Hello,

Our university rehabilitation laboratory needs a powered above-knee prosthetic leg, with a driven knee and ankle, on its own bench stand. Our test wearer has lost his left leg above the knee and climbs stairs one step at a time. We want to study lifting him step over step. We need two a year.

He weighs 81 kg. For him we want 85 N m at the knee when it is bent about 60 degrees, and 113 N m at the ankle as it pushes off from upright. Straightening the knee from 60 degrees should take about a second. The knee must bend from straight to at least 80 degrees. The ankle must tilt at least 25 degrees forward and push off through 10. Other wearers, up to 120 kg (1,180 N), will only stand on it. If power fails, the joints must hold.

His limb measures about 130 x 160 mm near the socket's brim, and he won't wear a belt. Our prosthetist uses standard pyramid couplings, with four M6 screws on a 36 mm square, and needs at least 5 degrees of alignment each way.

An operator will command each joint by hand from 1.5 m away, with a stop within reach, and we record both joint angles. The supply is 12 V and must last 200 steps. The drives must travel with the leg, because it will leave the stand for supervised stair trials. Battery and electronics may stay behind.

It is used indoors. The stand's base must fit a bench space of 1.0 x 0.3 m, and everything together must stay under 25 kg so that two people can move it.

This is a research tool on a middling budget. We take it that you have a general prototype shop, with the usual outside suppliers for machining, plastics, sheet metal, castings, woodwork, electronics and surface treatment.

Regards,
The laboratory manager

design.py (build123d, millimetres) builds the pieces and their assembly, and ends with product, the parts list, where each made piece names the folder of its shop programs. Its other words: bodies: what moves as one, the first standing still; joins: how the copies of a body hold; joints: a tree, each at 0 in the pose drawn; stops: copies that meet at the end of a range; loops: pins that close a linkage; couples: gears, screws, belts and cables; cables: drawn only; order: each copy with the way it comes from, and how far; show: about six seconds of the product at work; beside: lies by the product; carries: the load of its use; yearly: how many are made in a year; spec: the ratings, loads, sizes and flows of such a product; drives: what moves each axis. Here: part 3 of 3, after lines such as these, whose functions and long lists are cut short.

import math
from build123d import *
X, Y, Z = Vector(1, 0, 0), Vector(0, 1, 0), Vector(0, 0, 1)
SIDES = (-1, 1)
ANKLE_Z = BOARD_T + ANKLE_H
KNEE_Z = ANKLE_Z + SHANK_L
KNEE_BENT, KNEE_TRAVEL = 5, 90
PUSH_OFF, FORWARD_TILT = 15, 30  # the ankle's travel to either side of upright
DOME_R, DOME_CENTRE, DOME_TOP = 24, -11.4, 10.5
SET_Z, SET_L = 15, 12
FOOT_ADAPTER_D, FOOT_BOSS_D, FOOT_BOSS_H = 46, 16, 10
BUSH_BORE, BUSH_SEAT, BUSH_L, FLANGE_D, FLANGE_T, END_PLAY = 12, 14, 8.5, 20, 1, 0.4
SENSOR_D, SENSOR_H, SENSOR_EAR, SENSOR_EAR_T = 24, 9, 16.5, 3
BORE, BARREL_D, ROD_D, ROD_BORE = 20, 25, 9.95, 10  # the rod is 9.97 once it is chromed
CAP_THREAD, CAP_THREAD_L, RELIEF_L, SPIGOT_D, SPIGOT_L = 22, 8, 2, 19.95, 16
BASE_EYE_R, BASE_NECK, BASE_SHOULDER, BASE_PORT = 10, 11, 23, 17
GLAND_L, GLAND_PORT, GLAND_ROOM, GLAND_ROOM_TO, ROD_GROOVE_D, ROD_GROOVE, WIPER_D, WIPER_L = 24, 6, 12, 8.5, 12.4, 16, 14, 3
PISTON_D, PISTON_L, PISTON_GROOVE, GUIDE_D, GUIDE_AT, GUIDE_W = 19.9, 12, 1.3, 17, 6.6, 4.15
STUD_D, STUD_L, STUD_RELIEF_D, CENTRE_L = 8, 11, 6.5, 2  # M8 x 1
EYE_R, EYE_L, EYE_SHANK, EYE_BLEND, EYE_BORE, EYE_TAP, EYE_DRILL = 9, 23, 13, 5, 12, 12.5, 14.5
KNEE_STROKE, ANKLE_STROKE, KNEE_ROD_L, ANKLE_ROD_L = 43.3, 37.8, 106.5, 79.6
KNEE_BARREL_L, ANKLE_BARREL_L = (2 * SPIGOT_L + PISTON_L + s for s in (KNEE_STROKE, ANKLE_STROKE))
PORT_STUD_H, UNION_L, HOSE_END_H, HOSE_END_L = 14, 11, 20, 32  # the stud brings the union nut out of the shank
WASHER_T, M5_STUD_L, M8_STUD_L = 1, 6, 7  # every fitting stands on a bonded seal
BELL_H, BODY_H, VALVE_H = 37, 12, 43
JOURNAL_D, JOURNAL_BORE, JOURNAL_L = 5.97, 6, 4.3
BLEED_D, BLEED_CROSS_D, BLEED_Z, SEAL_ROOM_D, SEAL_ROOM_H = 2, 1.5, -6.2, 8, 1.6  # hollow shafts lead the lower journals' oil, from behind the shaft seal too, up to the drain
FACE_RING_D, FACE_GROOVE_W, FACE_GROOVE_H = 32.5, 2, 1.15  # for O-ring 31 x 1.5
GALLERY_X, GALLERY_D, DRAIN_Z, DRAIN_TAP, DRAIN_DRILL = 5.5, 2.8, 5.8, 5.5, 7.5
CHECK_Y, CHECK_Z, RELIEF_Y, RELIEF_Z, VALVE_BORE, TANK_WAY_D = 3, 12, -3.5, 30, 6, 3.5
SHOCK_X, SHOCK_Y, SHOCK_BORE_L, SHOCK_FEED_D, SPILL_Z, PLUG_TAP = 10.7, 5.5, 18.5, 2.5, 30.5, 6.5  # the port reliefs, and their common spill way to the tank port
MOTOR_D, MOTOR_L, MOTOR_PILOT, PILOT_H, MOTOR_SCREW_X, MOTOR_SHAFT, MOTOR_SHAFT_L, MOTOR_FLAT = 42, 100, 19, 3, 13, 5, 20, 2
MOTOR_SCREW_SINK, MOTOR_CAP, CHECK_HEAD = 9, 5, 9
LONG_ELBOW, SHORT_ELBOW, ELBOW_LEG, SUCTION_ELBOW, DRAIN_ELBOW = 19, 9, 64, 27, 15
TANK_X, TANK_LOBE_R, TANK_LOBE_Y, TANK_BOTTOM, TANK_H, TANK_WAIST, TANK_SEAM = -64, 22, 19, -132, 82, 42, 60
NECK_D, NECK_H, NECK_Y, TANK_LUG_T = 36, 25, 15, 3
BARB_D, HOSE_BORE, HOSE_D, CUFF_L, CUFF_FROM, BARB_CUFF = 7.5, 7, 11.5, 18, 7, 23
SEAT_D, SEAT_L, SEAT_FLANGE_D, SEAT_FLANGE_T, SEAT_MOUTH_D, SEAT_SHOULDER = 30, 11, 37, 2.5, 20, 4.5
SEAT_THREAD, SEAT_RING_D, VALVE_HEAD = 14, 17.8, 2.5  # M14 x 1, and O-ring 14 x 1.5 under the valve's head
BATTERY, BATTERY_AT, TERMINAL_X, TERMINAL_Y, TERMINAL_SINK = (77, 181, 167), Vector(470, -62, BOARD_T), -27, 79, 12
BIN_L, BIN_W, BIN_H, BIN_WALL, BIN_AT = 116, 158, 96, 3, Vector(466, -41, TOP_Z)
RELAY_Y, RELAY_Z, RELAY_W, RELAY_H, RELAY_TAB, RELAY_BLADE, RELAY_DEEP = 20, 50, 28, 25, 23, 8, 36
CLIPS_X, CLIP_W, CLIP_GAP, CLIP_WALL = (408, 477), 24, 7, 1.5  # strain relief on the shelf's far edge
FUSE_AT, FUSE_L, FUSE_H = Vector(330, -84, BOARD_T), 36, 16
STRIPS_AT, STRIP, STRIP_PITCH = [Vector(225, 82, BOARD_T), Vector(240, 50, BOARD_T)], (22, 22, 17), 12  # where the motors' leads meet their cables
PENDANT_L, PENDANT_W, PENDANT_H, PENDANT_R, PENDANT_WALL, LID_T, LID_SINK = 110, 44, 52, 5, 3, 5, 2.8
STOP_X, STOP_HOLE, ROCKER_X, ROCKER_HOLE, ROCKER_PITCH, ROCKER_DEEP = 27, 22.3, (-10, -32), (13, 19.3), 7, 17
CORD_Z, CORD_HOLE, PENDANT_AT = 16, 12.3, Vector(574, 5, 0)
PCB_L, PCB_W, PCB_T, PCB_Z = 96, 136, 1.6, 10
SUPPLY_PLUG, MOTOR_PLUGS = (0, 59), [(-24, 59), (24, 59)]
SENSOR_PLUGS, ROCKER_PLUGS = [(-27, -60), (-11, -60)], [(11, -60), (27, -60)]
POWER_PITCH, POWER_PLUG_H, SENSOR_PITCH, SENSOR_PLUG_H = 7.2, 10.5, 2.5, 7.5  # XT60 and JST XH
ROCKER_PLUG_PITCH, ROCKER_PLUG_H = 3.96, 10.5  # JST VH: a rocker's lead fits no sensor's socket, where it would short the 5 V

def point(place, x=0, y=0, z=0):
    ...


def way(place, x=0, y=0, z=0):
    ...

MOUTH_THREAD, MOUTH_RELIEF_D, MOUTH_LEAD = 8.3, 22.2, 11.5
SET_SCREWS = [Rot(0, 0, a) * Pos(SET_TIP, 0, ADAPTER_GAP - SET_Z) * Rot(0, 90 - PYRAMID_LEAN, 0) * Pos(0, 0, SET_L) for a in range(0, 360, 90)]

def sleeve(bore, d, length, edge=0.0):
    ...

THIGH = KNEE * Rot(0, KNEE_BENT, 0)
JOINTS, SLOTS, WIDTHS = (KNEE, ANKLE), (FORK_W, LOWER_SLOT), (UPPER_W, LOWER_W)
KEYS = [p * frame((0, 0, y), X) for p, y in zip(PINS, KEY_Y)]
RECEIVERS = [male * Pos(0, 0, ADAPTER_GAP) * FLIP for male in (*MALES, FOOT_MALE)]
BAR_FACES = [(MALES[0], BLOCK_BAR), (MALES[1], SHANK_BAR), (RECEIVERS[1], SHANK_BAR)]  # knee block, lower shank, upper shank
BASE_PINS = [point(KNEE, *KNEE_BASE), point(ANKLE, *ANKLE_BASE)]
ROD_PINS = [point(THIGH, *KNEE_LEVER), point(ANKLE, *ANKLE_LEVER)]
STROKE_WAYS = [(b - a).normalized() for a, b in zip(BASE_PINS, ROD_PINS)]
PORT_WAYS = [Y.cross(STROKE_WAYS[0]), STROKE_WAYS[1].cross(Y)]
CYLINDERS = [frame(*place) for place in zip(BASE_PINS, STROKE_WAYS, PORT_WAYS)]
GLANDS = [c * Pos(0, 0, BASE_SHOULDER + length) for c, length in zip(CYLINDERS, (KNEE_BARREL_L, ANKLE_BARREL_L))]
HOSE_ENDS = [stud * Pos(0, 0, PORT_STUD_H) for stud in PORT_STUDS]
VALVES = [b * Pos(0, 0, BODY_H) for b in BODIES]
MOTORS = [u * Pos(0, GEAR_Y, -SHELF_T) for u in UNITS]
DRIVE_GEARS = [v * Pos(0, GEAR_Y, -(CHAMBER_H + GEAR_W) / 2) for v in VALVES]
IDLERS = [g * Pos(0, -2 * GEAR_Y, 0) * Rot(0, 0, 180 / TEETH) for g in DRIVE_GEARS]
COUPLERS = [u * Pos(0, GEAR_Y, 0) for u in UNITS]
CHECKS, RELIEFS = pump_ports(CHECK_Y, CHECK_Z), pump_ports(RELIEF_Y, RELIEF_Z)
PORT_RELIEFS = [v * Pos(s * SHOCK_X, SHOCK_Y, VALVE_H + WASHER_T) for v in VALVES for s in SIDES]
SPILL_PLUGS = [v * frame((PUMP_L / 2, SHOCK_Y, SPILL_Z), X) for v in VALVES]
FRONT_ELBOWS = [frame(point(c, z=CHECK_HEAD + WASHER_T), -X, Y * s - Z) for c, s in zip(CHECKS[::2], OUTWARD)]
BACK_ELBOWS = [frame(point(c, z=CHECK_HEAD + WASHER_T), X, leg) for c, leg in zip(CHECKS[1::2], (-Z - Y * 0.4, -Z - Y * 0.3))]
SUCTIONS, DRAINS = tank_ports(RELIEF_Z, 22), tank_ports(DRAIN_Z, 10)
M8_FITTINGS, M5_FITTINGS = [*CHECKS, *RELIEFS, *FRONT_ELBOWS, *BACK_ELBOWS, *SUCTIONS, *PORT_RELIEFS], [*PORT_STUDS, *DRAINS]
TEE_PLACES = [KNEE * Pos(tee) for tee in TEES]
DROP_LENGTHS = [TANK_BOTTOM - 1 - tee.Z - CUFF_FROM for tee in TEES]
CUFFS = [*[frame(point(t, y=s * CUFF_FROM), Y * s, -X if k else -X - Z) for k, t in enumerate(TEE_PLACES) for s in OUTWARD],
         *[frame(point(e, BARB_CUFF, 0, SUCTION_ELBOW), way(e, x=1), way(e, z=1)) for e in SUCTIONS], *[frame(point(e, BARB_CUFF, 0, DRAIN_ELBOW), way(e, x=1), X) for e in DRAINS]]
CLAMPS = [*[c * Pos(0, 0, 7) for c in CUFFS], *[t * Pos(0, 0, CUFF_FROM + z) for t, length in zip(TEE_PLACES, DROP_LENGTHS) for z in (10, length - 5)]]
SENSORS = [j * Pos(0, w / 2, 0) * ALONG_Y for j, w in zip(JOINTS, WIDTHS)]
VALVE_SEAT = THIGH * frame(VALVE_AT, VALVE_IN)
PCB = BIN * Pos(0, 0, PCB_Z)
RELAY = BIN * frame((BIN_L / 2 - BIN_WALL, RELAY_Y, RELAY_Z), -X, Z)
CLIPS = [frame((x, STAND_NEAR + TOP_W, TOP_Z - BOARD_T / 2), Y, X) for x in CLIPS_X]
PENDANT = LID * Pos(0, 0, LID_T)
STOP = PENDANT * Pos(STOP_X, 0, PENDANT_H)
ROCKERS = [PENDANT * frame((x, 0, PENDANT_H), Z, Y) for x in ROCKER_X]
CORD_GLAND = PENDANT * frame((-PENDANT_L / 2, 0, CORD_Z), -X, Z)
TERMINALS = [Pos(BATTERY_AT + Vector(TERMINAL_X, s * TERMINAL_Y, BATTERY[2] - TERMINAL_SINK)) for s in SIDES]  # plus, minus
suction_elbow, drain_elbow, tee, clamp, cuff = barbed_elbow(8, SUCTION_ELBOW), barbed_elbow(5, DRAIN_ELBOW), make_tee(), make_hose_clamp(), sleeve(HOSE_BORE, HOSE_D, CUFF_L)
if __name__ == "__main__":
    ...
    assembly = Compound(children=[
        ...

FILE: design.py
        TEE_PLACES[0] * Pos(0, 0, CUFF_FROM) * sleeve(HOSE_BORE, HOSE_D, DROP_LENGTHS[0]),  # Long drop hose-1
        TEE_PLACES[1] * Pos(0, 0, CUFF_FROM) * sleeve(HOSE_BORE, HOSE_D, DROP_LENGTHS[1]),  # Short drop hose-1
        *[c * cuff for c in CUFFS],  # Suction hose end
        *[c * clamp for c in CLAMPS],  # Hose clamp
    ])


# ================================================================ The product
def copies(name, *numbers):
    return [f"{name}-{n}" for n in numbers]


def span(name, first, count):
    return copies(name, *range(first, first + count))


def made(folder, material, finish, *threads):
    return {"folder": folder, "material": material, "finish": finish, **({"threads": list(threads)} if threads else {})}


def bought(name, material, finish, grams, *threads):
    return {"bought": name, "material": material, "finish": finish, "grams": grams, **({"threads": list(threads)} if threads else {})}


def thread(male, d, pitch, start, end):
    """start and end: points, or heights on the z axis."""
    start, end = (Z * v if isinstance(v, (int, float)) else Vector(v) for v in (start, end))
    return {"male": male, "d": d, "pitch": pitch, "from": list(start), "to": list(end)}


def put(names, coming=Z, travel=30):
    return {"put": names.split(", ") if isinstance(names, str) else names, "from": list(coming), "travel": travel}


def first(names):
    return {"put": names.split(", ")}


def group(name, *steps):
    return {"group": name, "steps": list(steps)}


def fitting(name, n, mark=""):
    """Its seal goes on, and then it is screwed in."""
    size, before = {"Check valve": (8, 0), "Relief valve": (8, 4), "Front elbow": (8, 8), "Back elbow": (8, 10), "Suction elbow": (8, 12), "Port relief": (8, 14),
                    "Port stud": (5, 0), "Drain elbow": (5, 4)}[name]
    outward = way((M8_FITTINGS if size == 8 else M5_FITTINGS)[before + n - 1], z=1)
    return put(f"M{size} bonded seal-{before + n}", outward), put(f"{mark}{name}-{n}", outward, 40)


def barrel_threads(length):
    return thread(False, CAP_THREAD, 1, 0, MOUTH_THREAD), thread(False, CAP_THREAD, 1, length, length - MOUTH_THREAD)


def rod_threads(length):
    return thread(True, STUD_D, 1, -RELIEF_L, -STUD_L), thread(True, STUD_D, 1, length + RELIEF_L, length + STUD_L)


ORANGE, WHITE, GREY = "#f27a18 plastic", "#ecebe8 plastic", "#8e8f90 plastic"
BLACK_ALLOY, DARK_STEEL = "#2b2b2d anodised aluminium", "#5c5d62 paint"
M8_STUD, M5_STUD = thread(True, 8, 1, 0, -M8_STUD_L), thread(True, 5, 0.8, 0, -M5_STUD_L)
MOTOR_NAME = "brushed DC motor 42 x 100, 12 V 150 W, 13 A at 0.33 N m and 3300 rpm, 20 A peak"
STOP_NAME = "latching mushroom stop switch 22 mm, one breaking contact, 24 V 6 A"
TANK_NAME = "twin-chamber brake fluid reservoir 0.2 l with vented cap"
SUCTION_HOSE = "oil suction hose 7 x 11"

PIECES = {
    "Base board": made("base_board", "MDF", "white paint"),
    "Post": made("post", "pine", "white paint"),
    "Shelf": made("shelf", "MDF", "white paint"),
    "Bin": made("bin", "ABS", "#e8b000 plastic"),
    "Driver board": made("driver_board", "FR4", "green plastic"),
    "Foot": made("foot", "ABS", GREY),
    "Foot lever": made("foot_lever", "aluminium 6061-T6", "aluminium"),
    "Foot seat": made("foot_seat", "aluminium 6061-T6", "aluminium"),
    "Foot washer": made("foot_washer", "steel C45", "blackened steel"),
    "Nut bar": made("nut_bar", "steel C45", "blackened steel"),
    "Pendant": made("pendant", "ABS", "#e8b000 plastic"),
    "Pendant lid": made("pendant_lid", "ABS", "#e8b000 plastic"),
    "Lower shank": made("lower_shank", "ABS", "#1f9a2e plastic"),
    "Upper shank": made("upper_shank", "ABS", WHITE),
    "Knee block": made("knee_block", "ABS", ORANGE),
    "Holder": made("holder", "ABS", ORANGE),
    "Socket": made("socket", "PA12", "#b9835a paint"),
    "Anchor": made("anchor", "aluminium 6061-T6", "aluminium"),
    "Valve seat": made("valve_seat", "PVC", "#cfa580 plastic", thread(False, SEAT_THREAD, 1, SEAT_SHOULDER + FACE_GROOVE_H, SEAT_L)),
    "Joint pin": made("joint_pin", "stainless steel 303", "stainless steel"),
    "Base pin": made("base_pin", "alloy steel 42CrMo4", "steel"),
    "Rod pin": made("rod_pin", "alloy steel 42CrMo4", "steel"),
    "Lever pin": made("lever_pin", "alloy steel 42CrMo4", "steel"),
    "Cheek bush": made("cheek_bush", "phosphor bronze", "bronze"),
    "Joint bush": made("joint_bush", "phosphor bronze", "bronze"),
    "Cylinder base": made("cylinder_base", "steel C45", "blackened steel", thread(True, CAP_THREAD, 1, BASE_SHOULDER + RELIEF_L, BASE_SHOULDER + CAP_THREAD_L)),
    "Knee barrel": made("knee_barrel", "steel C45", "blackened steel", *barrel_threads(KNEE_BARREL_L)),
    "Ankle barrel": made("ankle_barrel", "steel C45", "blackened steel", *barrel_threads(ANKLE_BARREL_L)),
    "Gland": made("gland", "cast iron", "blackened steel", thread(True, CAP_THREAD, 1, -RELIEF_L, -CAP_THREAD_L)),
    "Piston": made("piston", "phosphor bronze", "bronze", thread(False, STUD_D, 1, 0, PISTON_L)),
    "Knee rod": made("knee_rod", "alloy steel 42CrMo4", "chrome", *rod_threads(KNEE_ROD_L)),
    "Ankle rod": made("ankle_rod", "alloy steel 42CrMo4", "chrome", *rod_threads(ANKLE_ROD_L)),
    "Rod eye": made("rod_eye", "steel C45", "blackened steel", thread(False, STUD_D, 1, -EYE_L, EYE_TAP - EYE_L)),
    "Eye bush": made("eye_bush", "phosphor bronze", "bronze"),
    "Bell housing": made("bell_housing", "aluminium 6061-T6", "aluminium"),
    "Pump body": made("pump_body", "aluminium 7075-T6", BLACK_ALLOY),
    "Valve block": made("valve_block", "aluminium 7075-T6", BLACK_ALLOY),
    "Drive gear": made("drive_gear", "case-hardening steel 16MnCr5", "steel"),
    "Idler gear": made("idler_gear", "case-hardening steel 16MnCr5", "steel"),
    "Coupler": made("coupler", "steel C45", "blackened steel"),
    "Pilot spool": made("pilot_spool", "alloy steel 42CrMo4", "steel"),

    "Pyramid adapter": bought("four-hole pyramid adapter, 125 kg", "titanium grade 2", DARK_STEEL, 62),
    "Foot adapter": bought("serrated pyramid foot adapter M10, 125 kg", "titanium grade 2", DARK_STEEL, 58, thread(False, 10, 1.5, -FOOT_BOSS_H, DOME_TOP)),
    "Receiver": bought("four-hole pyramid receiver, 125 kg", "titanium grade 2", DARK_STEEL, 60,
                       *[thread(False, 8, 1.25, point(s, z=-0.5), point(s, z=4.5 - SET_L)) for s in SET_SCREWS]),
    "Suction valve": bought("socket suction valve M14 x 1", "acetal (POM)", "#3a2412 plastic", 3, thread(True, SEAT_THREAD, 1, 0, SEAT_L - SEAT_SHOULDER)),
    "Distal pad": bought("distal end pad 63 x 6, closed-cell EVA", "foam", "#d9c3a8 plastic", 4),
    "Angle sensor": bought("Hall angle sensor in a two-hole flange housing, 5 V 10 mA, analogue output", "PBT-GF30", "black plastic", 6),
    "Magnet": bought("disc magnet 6 x 3, NdFeB N35, diametrically magnetised", "NdFeB", "chrome", 0.6),
    "Motor": bought(MOTOR_NAME, "steel DC01", "#968f88 steel", 400, *[thread(False, 4, 0.7, (s * MOTOR_SCREW_X, 0, 0), (s * MOTOR_SCREW_X, 0, -9)) for s in SIDES]),
    "Motor rotor": bought(MOTOR_NAME, "steel C45", "copper", 220),
    "Check valve": bought("load-holding and lowering cartridge M8 x 1, 210 bar: free flow out, balanced metering poppet 1 behind its nose, which a pin opens from 14 to 42 N over 1 of lift",
                          "steel C45", "zinc steel", 9, M8_STUD, thread(False, 8, 1, CHECK_HEAD, CHECK_HEAD - 7)),
    "Relief valve": bought("relief cartridge M8 x 1 with pin-opened make-up check, set to 110 bar", "steel C45", "blackened steel", 8, M8_STUD),
    "Port relief": bought("shock relief cartridge M8 x 1 with collar 12 and release screw, set to 125 bar", "steel C45", "blackened steel", 7, M8_STUD),
    "Port stud": bought("straight stud coupling M5 to M8 x 1 cone, 14 long, 210 bar", "steel C45", "zinc steel", 9, M5_STUD, thread(True, 8, 1, PORT_STUD_H, PORT_STUD_H + M8_STUD_L)),
    "Front elbow": bought("long swivel elbow M8 x 1 with DN4 crimp ferrule, 210 bar", "steel C45", "zinc steel", 38, M8_STUD),
    "Back elbow": bought("swivel elbow M8 x 1 with DN4 crimp ferrule, 210 bar", "steel C45", "zinc steel", 35, M8_STUD),
    "Hose end": bought("90 degree hose end with union nut M8 x 1 and DN4 crimp ferrule, 210 bar", "steel C45", "zinc steel", 20, thread(False, 8, 1, 0, M8_STUD_L)),
    "Suction elbow": bought("swivel elbow M8 x 1 with 7.5 hose barb", "steel C45", "zinc steel", 24, M8_STUD),
    "Drain elbow": bought("swivel elbow M5 with 7.5 hose barb", "steel C45", "zinc steel", 19, M5_STUD),
    "M8 bonded seal": bought("bonded seal washer 8.3 x 12 x 1, steel with NBR lip", "steel DC01", "zinc steel", 0.4),
    "M5 bonded seal": bought("bonded seal washer 5.3 x 9 x 1, steel with NBR lip", "steel DC01", "zinc steel", 0.3),
    "Tee": bought("barbed hose tee 7.5", "brass C360", "nickel", 15),
    "Long drop hose": bought(SUCTION_HOSE + ", 54 long", "rubber NBR", "black rubber", 4),
    "Short drop hose": bought(SUCTION_HOSE + ", 36 long", "rubber NBR", "black rubber", 3),
    "Suction hose end": bought(SUCTION_HOSE + ", the length on its barb", "rubber NBR", "black rubber", 1.5),
    "Hose clamp": bought("worm-drive hose clamp 8-12", "stainless steel 304", "stainless steel", 4),
    "Reservoir": bought(TANK_NAME, "HDPE", "#d8cfc0 plastic", 45, thread(True, NECK_D, 3, (0, NECK_Y, TANK_H + NECK_H), (0, NECK_Y, TANK_H + NECK_H - 9))),
    "Reservoir cap": bought(TANK_NAME, "HDPE", "#f1efe6 plastic", 9, thread(False, NECK_D, 3, 0, -9)),
    "Guide ring": {**bought("split piston guide ring 17 x 20 x 4", "PTFE", "#7a5a3a plastic", 1), "flexible": True},
    "Back-up ring": {**bought("scarf-cut back-up ring 17.6 x 20 x 1", "PTFE", "white plastic", 0.2), "flexible": True},
    "Wiper": bought("rod wiper 10 x 14 x 3", "rubber NBR", "black rubber", 0.4),

    "Shaft seal": bought("radial shaft seal 6 x 12 x 4", "rubber NBR", "black rubber", 0.8),
    "Pin washer": bought("DIN 9021 washer M5", "stainless steel 304", "stainless steel", 1.5),
    "Pump bush": bought("PTFE-lined wrapped bush 6 x 8 x 4", "phosphor bronze", "bronze", 0.7),
    "Lever bush": bought("PTFE-lined wrapped bush 10 x 12 x 4", "phosphor bronze", "bronze", 1.1),
    "Tee nut": bought("DIN 1624 drive-in tee nut M6", "steel DC01", "zinc steel", 4, thread(False, 6, 1, -1.5, 9)),
    "Gland nut": bought("lock nut M12 x 1.5 for a cable gland", "PA6", "black plastic", 1, thread(False, 12, 1.5, 0, 4)),
    "Wood dowel": bought("fluted beech dowel 8 x 40", "beech", "beech", 1.4),
    "Battery": bought("sealed lead-acid battery 12 V 18 Ah", "ABS", "black plastic", 5300,
                      *[thread(False, 5, 0.8, (TERMINAL_X, s * TERMINAL_Y, BATTERY[2] - TERMINAL_SINK), (TERMINAL_X, s * TERMINAL_Y, BATTERY[2] - TERMINAL_SINK - 10)) for s in SIDES]),
    "Ring lug": bought("insulated ring terminal M5 for 4 to 6 mm2", "copper", "#e0c830 plastic", 2),
    "Fuse holder": bought("inline blade fuse holder with fuse 32 V 30 A", "PA6", "white plastic", 18),
    "Terminal strip": bought("two-way screw terminal strip 6 mm2, 41 A", "PA6", "white plastic", 9),
    "Rocker switch": bought("snap-in rocker switch 13 x 19, momentary (on)-off-(on), 12 V 6 A", "PA6", "black plastic", 4),
    "Relay": bought("automotive relay with fixing tab and coil diode, 12 V 150 mA, making contact 50 A", "PA6-GF30", "black plastic", 35),
    "Cable clip": bought("self-adhesive flat cable clamp 24 x 7", "PA6", "white plastic", 2),
    "Stop button": bought(STOP_NAME, "PA6", "red plastic", 25),
    "Stop contacts": bought(STOP_NAME, "PA6", "black plastic", 45),
    "Front tape": {**bought("masking tape 22 wide, 155 long", "card", "#e3d68e paint", 0.4), "flexible": True},
    "Back tape": {**bought("masking tape 22 wide, 220 long", "card", "#e3d68e paint", 0.5), "flexible": True},
    **{name: {"bought": standard, "finish": "zinc steel"} for name, standard in {"Pin screw": "ISO7380 M5x10", "Holder screw": "ISO10642 M5x12", "Terminal screw": "ISO7380 M5x10"}.items()},
    **{name: {"bought": standard} for name, standard in {
        "Foot bolt": "ISO4762 M10x35", "Stand screw": "ISO4762 M6x45", "Stand washer": "ISO7089 M6",
        "Board screw": "ISO7380 M3x6", "Reservoir screw": "ISO7380 M4x8", "Sensor screw": "TAPPING 2.9x9.5", "Keeper screw": "TAPPING 2.9x9.5", "Lid screw": "TAPPING 2.9x9.5",
        "Adapter screw": "ISO10642 M6x16", "Shank screw": "ISO10642 M6x25", "Socket screw": "ISO10642 M6x40", "Alignment screw": "ISO4026 M8x12",
        "Coupler screw": "ISO4026 M4x4", "Eye screw": "ISO4026 M4x4", "Spill plug": "ISO4026 M4x4",
        "Motor screw": "ISO4762 M4x45", "Pump bolt": "ISO4762 M4x65", "Bell screw": "ISO4762 M4x20", "Bell washer": "ISO7089 M4",
        "Board insert": "INSERT M3x5", "Reservoir insert": "INSERT M4x5", "Holder insert": "INSERT M5x7", "Cable gland": "GLAND M12",
        "Key screw": "ISO4026 M3x10", "Key insert": "INSERT M3x5", "Bin screw": "TAPPING 3.5x16", "Relay screw": "ISO7380 M4x10", "Relay nut": "ISO4032 M4",
        "Pump dowel": "ISO2338 3x8", "Shuttle pin": "ISO2338 2x10"}.items()},
    "Nose O-ring": {"bought": "ORING 4.5x1", "material": "rubber NBR"},
    **{name: {"bought": f"ORING {size}x1.5", "material": "rubber NBR"} for name, size in {
        "Base O-ring": 17.5, "Gland O-ring": 17.5, "Piston O-ring": 17.5, "Rod O-ring": 10, "Pump O-ring": 31, "Seat O-ring": SEAT_THREAD}.items()},
}

NAMES = ("knee", "ankle")
BODY_LISTS = {"stand": ["Base board-1"]}
BODY_LISTS["thigh"] = [*copies("Knee block", 1), "Socket-1", "Anchor-1", "Distal pad-1", "Valve seat-1", "Seat O-ring-1", "Suction valve-1", "Pyramid adapter-1", "Receiver-1", *span("Alignment screw", 1, 4),
                       *span("Nut bar", 1, 2), *span("Adapter screw", 1, 4), *span("Socket screw", 1, 4), "Joint pin-1", "Pin washer-1", "Pin screw-1", "Magnet-1", *span("Cheek bush", 1, 2),
                       "Key insert-1", "Key screw-1"]
# The pilot spools and shuttle pins slide 1.5 either way with the oil, between poppets that aren't drawn; they stand with the shank
BODY_LISTS["shank"] = ["Lower shank-1", "Upper shank-1", "Pyramid adapter-2", "Receiver-2", *span("Alignment screw", 5, 4), *span("Nut bar", 3, 4),
                       "Holder-1", "Reservoir-1", "Reservoir cap-1", "Long drop hose-1", "Short drop hose-1",
                       *[c for count, names in {
                           2: "Angle sensor, Base pin, Keeper screw, Motor, Bell housing, Pump body, Shaft seal, Pump O-ring, Valve block, Pilot spool, Shuttle pin, Spill plug, Front elbow, "
                              "Back elbow, Suction elbow, Drain elbow, Reservoir insert, Reservoir screw, Tee",
                           4: "Joint bush, Sensor screw, Motor screw, Bell screw, Bell washer, Pump dowel, Check valve, Relief valve, Port relief",
                           8: "Shank screw, Holder insert, Holder screw, Pump bolt, Pump bush, Suction hose end",
                           12: "Hose clamp, Nose O-ring", 18: "M8 bonded seal"}.items() for name in names.split(", ") for c in span(name, 1, count)],
                       *copies("M5 bonded seal", 5, 6)]
# Neither axis swings freely: its cylinder drives it, and the oil that the check valves shut in holds it.
# The strokes give the knee 0 to 90 degrees of bend, and the ankle 15 degrees of push-off and 30 of forward tilt.
JOINT_LIST = [{"name": "ankle", "type": "hinge", "on": "stand", "moves": "shank", "at": [0, 0, ANKLE_Z], "axis": [0, -1, 0]},
              {"name": "knee", "type": "hinge", "on": "shank", "moves": "thigh", "at": [0, 0, KNEE_Z], "axis": [0, 1, 0]}]


def stroke(k, angle):
    """How far the knee's or the ankle's rod moves out when its joint turns by that angle."""
    axis = JOINTS[k].position
    turned = axis + (ROD_PINS[k] - axis).rotate(Axis.Y, angle)
    return round((turned - BASE_PINS[k]).length - (ROD_PINS[k] - BASE_PINS[k]).length, 2)


STROKES = [[stroke(0, KNEE_TRAVEL - KNEE_BENT), stroke(0, -KNEE_BENT)], [stroke(1, -PUSH_OFF), stroke(1, FORWARD_TILT)]]
# Each stroke ends where the piston meets a cap
STOPS = [{"joint": f"{name} stroke", "at": at, "between": [f"Piston-{k + 1}", f"{cap}-{k + 1}"]} for k, name in enumerate(NAMES) for at, cap in zip(STROKES[k], ("Cylinder base", "Gland"))]
LOOPS, COUPLES, JOINS, DRIVES, STEPS = [], [], [], [], []

for k, name in enumerate(NAMES):
    n, barrel_copy, rod_copy = k + 1, f"{name.title()} barrel-1", f"{name.title()} rod-1"
    link, out = ("Upper shank-1", "Lower shank-1")[k], STROKE_WAYS[k]
    BODY_LISTS[f"{name} cylinder"] = [barrel_copy, *[f"{p}-{n}" for p in ("Cylinder base", "Gland", "Eye bush", "Base O-ring", "Gland O-ring", "Rod O-ring", "Wiper")],
                                     *[c for p in ("Port stud", "Hose end", "M5 bonded seal") for c in copies(p, n, n + 2)]]
    BODY_LISTS[f"{name} rod"] = [rod_copy, *[f"{p}-{n}" for p in ("Piston", "Piston O-ring", "Guide ring", "Rod eye", "Eye screw")], *span("Back-up ring", 2 * k + 1, 2), ("Rod pin-1", "Lever pin-1")[k]]
    BODY_LISTS[f"{name} pump shaft"] = [f"{p}-{n}" for p in ("Motor rotor", "Coupler", "Coupler screw", "Drive gear")]
    BODY_LISTS[f"{name} idler"] = [f"Idler gear-{n}"]
    JOINT_LIST += [{"name": f"{name} cylinder swing", "type": "hinge", "on": "shank", "moves": f"{name} cylinder", "at": list(BASE_PINS[k]), "axis": [0, 1, 0]},
                   {"name": f"{name} stroke", "type": "slide", "on": f"{name} cylinder", "moves": f"{name} rod", "at": list(ROD_PINS[k]), "axis": list(out), "range": STROKES[k]},
                   {"name": f"{name} pump", "type": "hinge", "on": "shank", "moves": f"{name} pump shaft", "at": list(DRIVE_GEARS[k].position), "axis": [0, 0, 1]},
                   {"name": f"{name} idler", "type": "hinge", "on": "shank", "moves": f"{name} idler", "at": list(IDLERS[k].position), "axis": [0, 0, 1]}]
    LOOPS.append({"between": [f"{name} rod", ("thigh", "stand")[k]], "at": list(ROD_PINS[k]), "axis": [0, 1, 0]})
    COUPLES.append({"follows": f"{name} idler", "drive": f"{name} pump", "ratio": -1, "between": [f"Idler gear-{n}", f"Drive gear-{n}"]})
    # Less 9% for pins and seals, the knee gives 44 N m straight, 76 at 60 degrees and 64 at a right angle at 86 bar, and 56, 98 and 82 when the pump's relief opens at 110.
    # The ankle pushes off with 91 and 117 N m. That lifts a wearer of 81 kg up a stair (85 and 113 N m) in about a second; one of 120 kg it only bears standing.
    # A held joint yields at the port reliefs' 125 bar: 122 N m at the knee, 146 at the ankle.
    DRIVES += [{"joint": f"{name} stroke", "by": [barrel_copy, f"Piston-{n}"], "rated": (2700, 2020)[k], "peak": (3450, 2590)[k], "speed": 32, "brake": True},
               {"joint": f"{name} pump", "by": [f"Motor-{n}", f"Motor rotor-{n}"], "rated": 0.33, "peak": 0.5, "speed": 19800}]
    # Anaerobic compound locks the caps and both of the rod's studs, and seals the piston's thread and the spill plug; the joint, eye and coupler screws have thread locker too
    JOINS += [[rod_copy, f"Piston-{n}", "glue"], [rod_copy, f"Rod eye-{n}", "glue"], [barrel_copy, f"Cylinder base-{n}", "glue"], [barrel_copy, f"Gland-{n}", "glue"],
              [f"Spill plug-{n}", f"Valve block-{n}", "glue"], [f"Magnet-{n}", f"Joint pin-{n}", "glue"]]
    JOINS += [[c, host, "press"] for host, pressed in {
        link: span("Joint bush", 2 * k + 1, 2), f"Cylinder base-{n}": [f"Eye bush-{n}"], f"Gland-{n}": [f"Wiper-{n}"], f"Valve block-{n}": span("Pump bush", 4 * k + 3, 2),
        f"Pump body-{n}": [f"Shaft seal-{n}", *span("Pump dowel", 2 * k + 1, 2), *span("Pump bush", 4 * k + 1, 2)]}.items() for c in pressed]
    STEPS += [group(f"{name} base", first(f"Cylinder base-{n}"), put(f"Eye bush-{n}", Y), put(f"Base O-ring-{n}", out)),
              group(f"{name} piston", first(f"Piston-{n}"), put(f"Piston O-ring-{n}", -out),
                    *[{"put": [split], "in_place": "opened"} for split in (*span("Back-up ring", 2 * k + 1, 2), f"Guide ring-{n}")], put(rod_copy, out)),
              group(f"{name} gland", first(f"Gland-{n}"), put(f"Gland O-ring-{n}", -out), put(f"Rod O-ring-{n}", out), put(f"Wiper-{n}", out)),
              group(f"{name} cylinder", first(barrel_copy), put(f"@{name} base", -out), put(f"@{name} piston", out, 110), put(f"@{name} gland", out, 130), put(f"Rod eye-{n}", out)),
              group(f"{name} pin", first(f"Joint pin-{n}"), put(f"Magnet-{n}", Y)),
              group(f"{name} motor", first(f"Motor-{n}, Motor rotor-{n}"), put(f"Coupler-{n}"), put(f"Coupler screw-{n}", way(COUPLERS[k], x=1))),
              *[group(f"{valve}-{i}", first(f"{valve}-{i}"), put(f"Nose O-ring-{4 * row + i}", way(places[i - 1], z=-1)))
                for row, (valve, places) in enumerate((("Relief valve", RELIEFS), ("Check valve", CHECKS), ("Port relief", PORT_RELIEFS))) for i in (2 * k + 1, 2 * k + 2)],
              group(f"{name} valves", first(f"Valve block-{n}"), put(span("Pump bush", 4 * k + 3, 2), -Z), put(f"Spill plug-{n}", way(SPILL_PLUGS[k], z=1)), put(f"Pilot spool-{n}", X, 40),
                    *fitting("Relief valve", 2 * k + 1, "@"), put(f"Shuttle pin-{n}", X), *fitting("Relief valve", 2 * k + 2, "@"),
                    *[step for valve in ("Check valve", "Port relief") for i in (2 * k + 1, 2 * k + 2) for step in fitting(valve, i, "@")],
                    *[step for elbow in ("Front elbow", "Back elbow", "Drain elbow", "Suction elbow") for step in fitting(elbow, n)]),
              group(f"{name} pump", first(f"Pump body-{n}"), put(span("Pump bush", 4 * k + 1, 2)), put(f"Shaft seal-{n}", -Z), put(span("Pump dowel", 2 * k + 1, 2)),
                    put(f"Drive gear-{n}", Z, 40), put(f"Idler gear-{n}"), put(f"Pump O-ring-{n}"))]

# The knurled inserts are melted in, and drawn without their knurl
JOINS += [[c, host, "press"] for host, pressed in {
    "Knee block-1": ["Key insert-1"], "Bin-1": span("Board insert", 1, 6), "Upper shank-1": [*span("Holder insert", 1, 8), *span("Reservoir insert", 1, 2)],
    "Foot lever-1": span("Lever bush", 1, 2), "Base board-1": span("Tee nut", 1, 2)}.items() for c in pressed]
# The cheek bushes are bonded in line on the rod pin
JOINS += [*[[c, "Knee block-1", "glue"] for c in span("Cheek bush", 1, 2)], ["Foot seat-1", "Foot-1", "glue"],
          ["Valve seat-1", "Socket-1", "glue"], ["Anchor-1", "Socket-1", "glue"], ["Distal pad-1", "Anchor-1", "glue"],
          *[[c, "Base board-1", "rests"] for c in ("Battery-1", "Fuse holder-1", *span("Terminal strip", 1, 2))], *[[c, "Shelf-1", "glue"] for c in span("Cable clip", 1, 2)],
          *[[c, "Pendant-1", "snap"] for c in span("Rocker switch", 1, 2)], *[[c, host, "glue"] for c in ("Front tape-1", "Front tape-2", "Back tape-1") for host in ("Bin-1", "Shelf-1")],
          *[[f"Wood dowel-{i + 1}", host, "glue"] for i in range(8) for host in (f"Post-{i % 4 // 2 + 1}", "Base board-1" if i < 4 else "Shelf-1")]]
# A suction hose is one length: its two ends are pieces, and its run between them is one of the cables
BARBS = ["Tee-1", "Tee-1", "Tee-2", "Tee-2", "Suction elbow-1", "Suction elbow-2", "Drain elbow-1", "Drain elbow-2"]
DROPS = ["Long drop hose-1", "Short drop hose-1"]
JOINS += [*[[c, barb, "press"] for c, barb in zip(span("Suction hose end", 1, 8), BARBS)], *[[d, host, "press"] for k, d in enumerate(DROPS) for host in (f"Tee-{k + 1}", "Reservoir-1")],
          *[[c, hose, "clamp"] for c, hose in zip(span("Hose clamp", 1, 12), [*span("Suction hose end", 1, 8), *[d for d in DROPS for _ in SIDES]])]]


def adapter_steps(face, adapter, screws):
    outward = way(BAR_FACES[face][0], z=1)
    return put(span("Nut bar", 2 * face + 1, 2), Y, 55), put(adapter, outward), put(screws, outward)


def alignment_steps(k, travel=15):
    return [put(f"Alignment screw-{4 * k + i + 1}", way(RECEIVERS[k] * s, z=1), travel) for i, s in enumerate(SET_SCREWS)]


def port_steps(*numbers):
    return [step for n in numbers for step in (*fitting("Port stud", n), put(f"Hose end-{n}", way(HOSE_ENDS[n - 1], z=1)))]


def bush_steps(k):
    return [{"put": [f"Joint bush-{2 * k + i + 1}"], "path": [[0, -s * (BUSH_L + 0.5), 0], [60, 0, 0]]} for i, s in enumerate(SIDES)]


def pin_steps(k):
    n = k + 1
    return [put(f"@{NAMES[k]} pin", Y, 60), put(f"Key screw-{n}", way(KEYS[k], z=1)), put(f"Pin washer-{n}", -Y), put(f"Pin screw-{n}", -Y), put(f"Angle sensor-{n}", Y), put(span("Sensor screw", 2 * k + 1, 2), Y)]


def holder_steps(name):
    return put(span(name, 1, 2), -Y), put(span(name, 3, 2), Y), put(span(name, 5, 4), X)


def unit_steps(k):
    n, name = k + 1, NAMES[k]
    return [put(f"Bell housing-{n}"), put(span("Bell washer", 2 * k + 1, 2), -Z), put(span("Bell screw", 2 * k + 1, 2), -Z), put(f"@{name} motor", -Z, 45), put(span("Motor screw", 2 * k + 1, 2), Z, 50),
            put(f"@{name} pump"), put(f"@{name} valves", Z, 20), put(span("Pump bolt", 4 * k + 1, 4), Z, 70)]


def cuff_steps(*numbers):
    return [put(f"{name}-{n}", way(CUFFS[n - 1], z=1), 18) for n in numbers for name in ("Suction hose end", "Hose clamp")]


STEPS += [
    group("knee block", first("Knee block-1"), put("Key insert-1", way(KEYS[0], z=1)), put("Cheek bush-1", Y), put("Cheek bush-2", Y), *adapter_steps(0, "Pyramid adapter-1", span("Adapter screw", 1, 4)),
          put("@knee cylinder", -STROKE_WAYS[0], 60), put("Rod pin-1", Y), put("Eye screw-1", PORT_WAYS[0])),
    *[group(f"tee {n}", first(f"Tee-{n}"), put(DROPS[n - 1]), put(span("Hose clamp", 2 * n + 7, 2), Z, 60), *cuff_steps(2 * n - 1, 2 * n)) for n in (1, 2)],
    group("upper leg", first("Upper shank-1"), *holder_steps("Holder insert"), put(span("Reservoir insert", 1, 2), -X), *adapter_steps(2, "Receiver-2", span("Shank screw", 5, 4)), *bush_steps(0),
          put("@knee block", Z, 250), put("Base pin-1", Y, 55), put("Keeper screw-1", Y), *pin_steps(0), put("Holder-1", X), *holder_steps("Holder screw"), *port_steps(1, 3)),
    group("foot lever", first("Foot lever-1"), put("Lever bush-1", -Y), put("Lever bush-2", Y), put("Receiver-3", -Z), put(span("Adapter screw", 5, 4), -Z)),
    group("leg", first("Lower shank-1"), *adapter_steps(1, "Pyramid adapter-2", span("Shank screw", 1, 4)), *bush_steps(1),
          {"put": ["@ankle cylinder"], "path": [list(STROKE_WAYS[1] * 25), [70, 0, 0]]}, put("Base pin-2", Y, 55), put("Keeper screw-2", Y),
          put("@foot lever", -Z, 70), *pin_steps(1), put("Lever pin-1", Y), put("Eye screw-2", PORT_WAYS[1]), *port_steps(2, 4), put("@upper leg"), *alignment_steps(1),
          *unit_steps(0), *unit_steps(1), *cuff_steps(7, 8, 5, 6), put("Reservoir-1", -X), put(span("Reservoir screw", 1, 2), -X), put("Reservoir cap-1"), put("@tee 2", -Z, 20), put("@tee 1", -Z, 20)),
    group("socket", first("Socket-1"), *[put(c, way(VALVE_SEAT, z=-1)) for c in ("Valve seat-1", "Seat O-ring-1", "Suction valve-1")], put("Anchor-1", way(THIGH, z=1), 320),
          put("Receiver-1", way(THIGH, z=-1)), put(span("Socket screw", 1, 4), way(THIGH, z=-1), 50), put("Distal pad-1", way(THIGH, z=1), 320)),
    group("bin", first("Bin-1"), put(span("Board insert", 1, 6), Z, 100)),
    group("foot", first("Foot-1"), put("Foot seat-1", Z, 60), put("Foot adapter-1", Z, 50), put("Foot washer-1", -Z), put("Foot bolt-1", -Z, 50)),
    group("pendant", first("Pendant-1"), put("Stop button-1"), put("Stop contacts-1", -Z, 55), put(span("Rocker switch", 1, 2)), put("Cable gland-1", way(CORD_GLAND, z=1)),
          {"put": ["Gland nut-1"], "path": [list(way(CORD_GLAND, z=-8)), [0, 0, -30]]}, put("Pendant lid-1", -Z), put(span("Lid screw", 1, 4), -Z)),
    group("base", first("Base board-1"), put(span("Tee nut", 1, 2), -Z)),
    first("@base"), put(span("Wood dowel", 1, 4)), put(span("Post", 1, 2)), put(span("Wood dowel", 5, 4)), put("Shelf-1"),
    put("@foot"), put(span("Stand washer", 1, 2), Z, 40), put(span("Stand screw", 1, 2), Z, 80), put("@leg", Z, 60), *alignment_steps(2, 190), put("@socket", way(THIGH, z=1)), *alignment_steps(0),
    group("battery", first("Battery-1"), put(span("Ring lug", 1, 2)), put(span("Terminal screw", 1, 2))), put("@battery", -X, 30), put("Fuse holder-1"), put(span("Terminal strip", 1, 2)),
    put("@bin"), put(span("Bin screw", 1, 2), Z, 110), put("Driver board-1", Z, 100), put(span("Board screw", 1, 6), Z, 100),
    put("Relay-1", Z, 70), put("Relay screw-1", X), put("Relay nut-1", -X, 15), put(span("Cable clip", 1, 2), Y), put("@pendant"),
    {"put": ["Front tape-1", "Front tape-2", "Back tape-1"], "in_place": "wound"},
]


def run(d, finish, *points):
    return {"d": d, "finish": finish, "through": [[body, *[list(Vector(v)) for v in rest]] for body, *rest in points]}


def on(body, *points):
    return [(body, p) for p in points]


def leaving(body, place, x=0, z=0, along=(1, 0, 0), sign=1):
    """A cable's end on a fitting: it starts there, or with sign -1 it ends there."""
    return body, point(place, x, 0, z), way(place, *along) * sign


def cuff_end(n, sign=1):
    return leaving("shank", CUFFS[n - 1], z=CUFF_L, along=(0, 0, 1), sign=sign)


def hose_end_at(n):
    return leaving(f"{NAMES[(n - 1) % 2]} cylinder", HOSE_ENDS[n - 1], HOSE_END_L, HOSE_END_H, sign=-1)


def plug(at, shift=0.0, height=POWER_PLUG_H):
    return "stand", point(PCB, at[0] + shift, at[1], PCB_T + height), -Z


RUBBER = "#1c1c1e rubber"
# The pressure hoses, DN4 for 210 bar, bend to a radius of 30 at the least; the one that arches over the pumps passes beside the bent knee's socket
HOSES = [
    run(9, RUBBER, leaving("shank", FRONT_ELBOWS[1], ELBOW_LEG, LONG_ELBOW),
        *on("shank", (14, -116, 481), (24, -124, 451), (34, -115, 421), (42, -98, 394), (45, -74, 372), (42, -48, 353)), hose_end_at(2)),
    run(9, RUBBER, leaving("shank", BACK_ELBOWS[1], ELBOW_LEG, SHORT_ELBOW),
        *on("shank", (89, -72, 447), (74, -72, 407), (56, -76, 368), (34, -88, 332), (17, -105, 297), (25, -120, 257), (54, -112, 227), (73, -75, 217)), hose_end_at(4)),
    run(9, RUBBER, leaving("shank", FRONT_ELBOWS[0], ELBOW_LEG, LONG_ELBOW),
        *on("shank", (10, 124, 477), (29, 132, 437), (48, 112, 403), (58, 88, 370), (55, 55, 344), (41, 16, 353)), hose_end_at(1)),
    run(9, RUBBER, leaving("shank", BACK_ELBOWS[0], ELBOW_LEG, SHORT_ELBOW),
        *on("shank", (102, -1, 466), (113, -22, 463), (127, -41, 478), (134, -47, 505), (132, -42, 534), (125, -44, 558), (105, -38, 579), (71, -17, 576)), hose_end_at(3)),
    run(11, RUBBER, cuff_end(4), *on("shank", (-50, -88, 442), (-21, -99, 456), (4, -98, 473), (27, -99, 501)), cuff_end(6, -1)),
    run(11, RUBBER, cuff_end(2), *on("shank", (-42, -48, 417), (-10, -76, 425), (28, -92, 458)), cuff_end(8, -1)),
    run(11, RUBBER, cuff_end(3), *on("shank", (-64, 28, 436), (-43, 63, 445), (-2, 90, 476)), cuff_end(5, -1)),
    run(11, RUBBER, cuff_end(1), *on("shank", (-31, 81, 419), (-5, 88, 429), (19, 86, 451), (37, 87, 474)), cuff_end(7, -1)),
]
CORD = "#a39c92 plastic"


def strip_end(k, side, shift=0.0):
    """side -1 faces the leg, and 1 the bin."""
    return "stand", STRIPS_AT[k] + Vector(side * STRIP[0] / 2, shift, 6), X


def motor_lead(k, s):
    """The loop on the base pays out as the shank tilts forward."""
    start, end = point(MOTORS[k], z=-MOTOR_L - 6) + X * 12 * s, strip_end(k, -1, s * STRIP_PITCH / 2)
    y, apart = (62, -20)[k], 2 * s
    loop = on("stand", (102, y + apart, 170), (112 - apart, y - 4, 72), (126 - apart, y - 36, 43), (156, y - 54 - apart, 40), (178 + 12 * k + apart, y - 20, 40))
    return run(3, "#8c2a22 plastic" if s > 0 else "black plastic", ("shank", start, -Z), ("shank", (start.X + 14 - 9 * s, (start.Y + y) / 2, 300)), *loop, ("stand", end[1] + Vector(-24, -10, 0)), end)


def clipped(k, lane):
    return "stand", point(CLIPS[k], lane, 0, CLIP_WALL + CLIP_GAP / 2), Z


def to_bin(lane):
    """Up through the first clip and over the bin's rim; lanes lie side by side."""
    return [*on("stand", (350, 72 - lane, 60), (400 + lane, 56, 165)), clipped(0, lane), *on("stand", (408 + lane, 56, 410), (426 + lane, 36 - lane / 2, 448))]


def motor_cable(k):
    return run(7, CORD, strip_end(k, 1), ("stand", (290, 76 - 16 * k, 43)), *to_bin(7.5 * k), ("stand", point(PCB, *MOTOR_PLUGS[k], 88)), plug(MOTOR_PLUGS[k]))


def sensor_lead(k):
    start = point(SENSORS[k], 0, SENSOR_D / 2 * (1, -1)[k], SENSOR_H / 2)
    down = on("shank", (-8, 36, 540), (-8, 36, 400), (10, 42, 300), (70, 66, 200)) if k == 0 else on("shank", (22, 42, 185), (70, 70, 160))
    return run(2.5, CORD, ("shank", start, Z * (-1, 1)[k]), *down, *on("stand", (135, 92 + 3 * k, 70), (200, 98 + 3 * k, 45), (285, 88 + 3 * k, 42)), *to_bin(-5.5 - 3 * k),
               ("stand", (432 + 10 * k, -20, 434)), ("stand", point(PCB, *SENSOR_PLUGS[k], 60)), plug(SENSOR_PLUGS[k], height=SENSOR_PLUG_H))


CORD_START, CORD_END = point(CORD_GLAND, z=-10), BIN_AT + Vector(34, -34, 66)  # where the sheath of the pendant's cable ends


def pendant_core(finish, terminal, *by):
    """From a terminal, which points to the pendant's back, to the cable."""
    return run(1.6, finish, ("stand", terminal, -Z), *on("stand", *[point(PENDANT, *p) for p in by]), ("stand", CORD_START, way(CORD_GLAND, z=1)))


def bin_core(finish, end, *by):
    return run(1.6, finish, ("stand", CORD_END, -Z), *on("stand", *by), end)


def rocker_cores(k, tab):
    finish = ("#b5342a plastic", "black plastic", "#e0c830 plastic")[tab + 1]
    end = plug(ROCKER_PLUGS[k], tab * ROCKER_PLUG_PITCH, ROCKER_PLUG_H)
    return (pendant_core(finish, point(ROCKERS[k], tab * ROCKER_PITCH, 0, -ROCKER_DEEP), (ROCKER_X[k] - 3, 4 * tab, CORD_Z + 6 * k)),
            bin_core(finish, end, CORD_END + Vector(-2, -6, -14), end[1] + Vector(0, 7, 22)))


def lug_end(k):
    return "stand", point(TERMINALS[k], -25, 0, 2), -X


def blade(number, sign):
    x, y = {30: (1, 0), 87: (-1, 0), 85: (0, 1), 86: (0, -1)}[number]
    return "stand", point(RELAY, x * RELAY_BLADE, y * RELAY_BLADE, RELAY_DEEP), -X * sign


def behind_battery(lane):
    return [*on("stand", (400, 43 + lane, 41), (455 + lane, 60, 70), (475 + lane, 52, 200)), clipped(1, lane), *on("stand", (477 + lane, 54, 400), (476 + lane, 38, 436))]


def fuse_end(side):
    return "stand", FUSE_AT + Vector(side * FUSE_L / 2, 0, FUSE_H / 2), X


# Supply: battery 12 V, 26 A rated and 40 A for a second -> fuse 30 A -> relay 50 A -> board J1, in 6 mm2.
# The pendant's stop button lies in the return of the relay's coil (150 mA): it drops the relay, both bridges lose their supply, and the check valves hold the joints.
# 12 V: bridge Q1-Q4 -> J2 -> strip 1 -> knee motor, bridge Q5-Q8 -> J3 -> strip 2 -> ankle motor; 13 A rated and 20 A peak each, in 2 x 2.5 mm2.
# 5 V, 60 mA, from the controller's regulator: J4 -> knee sensor, J5 -> ankle sensor; the knee's rocker, next to the stop button, is read at J6 and the ankle's at J7.
# The plugs and blade receptacles on the cables' ends aren't drawn, and each sensor's three cores are one cable
WIRES = [
    run(4.5, CORD, lug_end(0), *on("stand", (398, -128, 186), (386, -92, 150), (362, -104, 80), (322, -122, 44), (292, -104, 42)), fuse_end(-1)),
    run(4.5, CORD, fuse_end(1), *on("stand", (378, -62, 42), (384, -10, 41)), *behind_battery(3), *on("stand", (466, 8, 432), (452, -14, 408), (463, -21, 387)), blade(30, -1)),
    run(4.5, CORD, blade(87, 1), *on("stand", (464, -19, 372), (453, -2, 386), (460, 16, 376)), plug(SUPPLY_PLUG, -POWER_PITCH / 2)),
    run(4.5, CORD, lug_end(1), *on("stand", (396, -6, 182), (384, -70, 150), (366, -86, 90), (364, -50, 46), (372, 0, 41)), *behind_battery(-3), ("stand", (470, 19, 416)), plug(SUPPLY_PLUG, POWER_PITCH / 2)),
    run(3, "#b5342a plastic", blade(30, 1), *on("stand", (473, -24, 386), (470, -30, 380), (475, -30, 376)), blade(86, -1)),
    run(7, CORD, ("stand", CORD_END, Z), *on("stand", (508, -72, 432), (536, -62, 436), (552, -54, 380), (556, -52, 200), (574, -58, 30), (660, -110, 3.5), (770, -120, 3.5), (900, -40, 3.5),
                                            (930, 110, 3.5), (850, 250, 3.5), (700, 290, 3.5), (596, 220, 5), (574, 130, 19)), ("stand", CORD_START, way(CORD_GLAND, z=-1))),
    *[pendant_core("#2a4fb5 plastic", point(STOP, 0, 8 * s, -PENDANT_WALL - 36), (STOP_X - 12, 7 * s, 5), (-15, 4 * s, 9)) for s in SIDES],
    bin_core("#2a4fb5 plastic", blade(85, -1), (494, -66, 366), (470, -40, 362), (464, -18, 370)),
    bin_core("#2a4fb5 plastic", plug(SUPPLY_PLUG, POWER_PITCH / 2), (492, -64, 364), (462, -30, 362), (466, 10, 366)),
    *[motor_lead(k, s) for k in (0, 1) for s in SIDES],
    *[motor_cable(k) for k in (0, 1)],
    *[sensor_lead(k) for k in (0, 1)],
    *[core for k in (0, 1) for tab in (-1, 0, 1) for core in rocker_cores(k, tab)],
]


def oil(inlet, outlet, bar=86, bore=2):
    return {"of": "hydraulic oil VG 46", "bar": bar, "in": list(inlet), "out": list(outlet), "bore": bore}


def hose_mouth(n):
    return point(HOSE_ENDS[n - 1], HOSE_END_L - 2, 0, HOSE_END_H)


# From each hose end into its side of the cylinder, and from each side of a pump's mesh out through its check valve
FLOWS = [*[oil(hose_mouth(k + 1), point(CYLINDERS[k], z=BASE_SHOULDER + SPIGOT_L - 2)) for k in (0, 1)],
         *[oil(hose_mouth(k + 3), point(GLANDS[k], x=-(GLAND_ROOM + ROD_D) / 4, z=2 - SPIGOT_L)) for k in (0, 1)],
         *[oil(point(VALVES[k], z=2) + X * s * GALLERY_X, point(elbows[k], ELBOW_LEG - 2, 0, height)) for k in (0, 1) for s, elbows, height in ((-1, FRONT_ELBOWS, LONG_ELBOW), (1, BACK_ELBOWS, SHORT_ELBOW))]]
# From each pressure elbow up to the nose of its port relief
FLOWS += [oil(point(elbows[k], ELBOW_LEG - 2, 0, height), point(VALVES[k], 0, SHOCK_Y, VALVE_H - SHOCK_BORE_L) + X * s * SHOCK_X, 125, 1.5)
          for k in (0, 1) for s, elbows, height in ((-1, FRONT_ELBOWS, LONG_ELBOW), (1, BACK_ELBOWS, SHORT_ELBOW))]
# From each suction elbow to the make-up checks and to the spill way, and from behind each shaft seal out through the drain
FLOWS += [*[oil(point(SUCTIONS[k], BARB_CUFF, 0, SUCTION_ELBOW), point(VALVES[k], *at), 0.5) for k in (0, 1) for at in ((0, RELIEF_Y, RELIEF_Z + 2), (SHOCK_X / 2, SHOCK_Y, SPILL_Z))],
          *[oil(point(DRIVE_GEARS[k], (SEAL_ROOM_D + JOURNAL_D) / 4, 0, BLEED_Z), point(DRAINS[k], BARB_CUFF, 0, DRAIN_ELBOW), 0.5, 1) for k in (0, 1)]]


def stance(knee, ankle, seconds):
    return {"move": {"knee stroke": stroke(0, knee), "ankle stroke": stroke(1, ankle), "knee pump": 30 * knee, "ankle pump": 52 * ankle}, "seconds": seconds}


product = {
    "name": "Hydraulic above-knee prosthesis with powered knee and ankle",
    "yearly": 2,
    "pieces": PIECES,
    "bodies": BODY_LISTS,
    "joins": JOINS,
    "joints": JOINT_LIST,
    "stops": STOPS,
    "loops": LOOPS,
    "couples": COUPLES,
    "drives": DRIVES,
    "cables": HOSES + WIRES,
    "order": STEPS,
    "beside": ["Pendant-1"],
    "show": [stance(60, 20, 1.1), stance(-KNEE_BENT, 0, 1.1), stance(10, -PUSH_OFF, 0.7), stance(KNEE_TRAVEL - KNEE_BENT, 10, 1.6), stance(0, 0, 1.5)],
    "carries": [{"on": ["Socket-1"], "newtons": 1180}],
    "spec": {"grams": 20000, "volts": 12, "watts": 310, "flows": FLOWS,
             "loads": [{"in": "Knee barrel-1", "bar": 190}, {"in": "Ankle barrel-1", "bar": 190}, {"joint": "knee", "newton_metres": 85}, {"joint": "ankle", "newton_metres": 113}]},
}
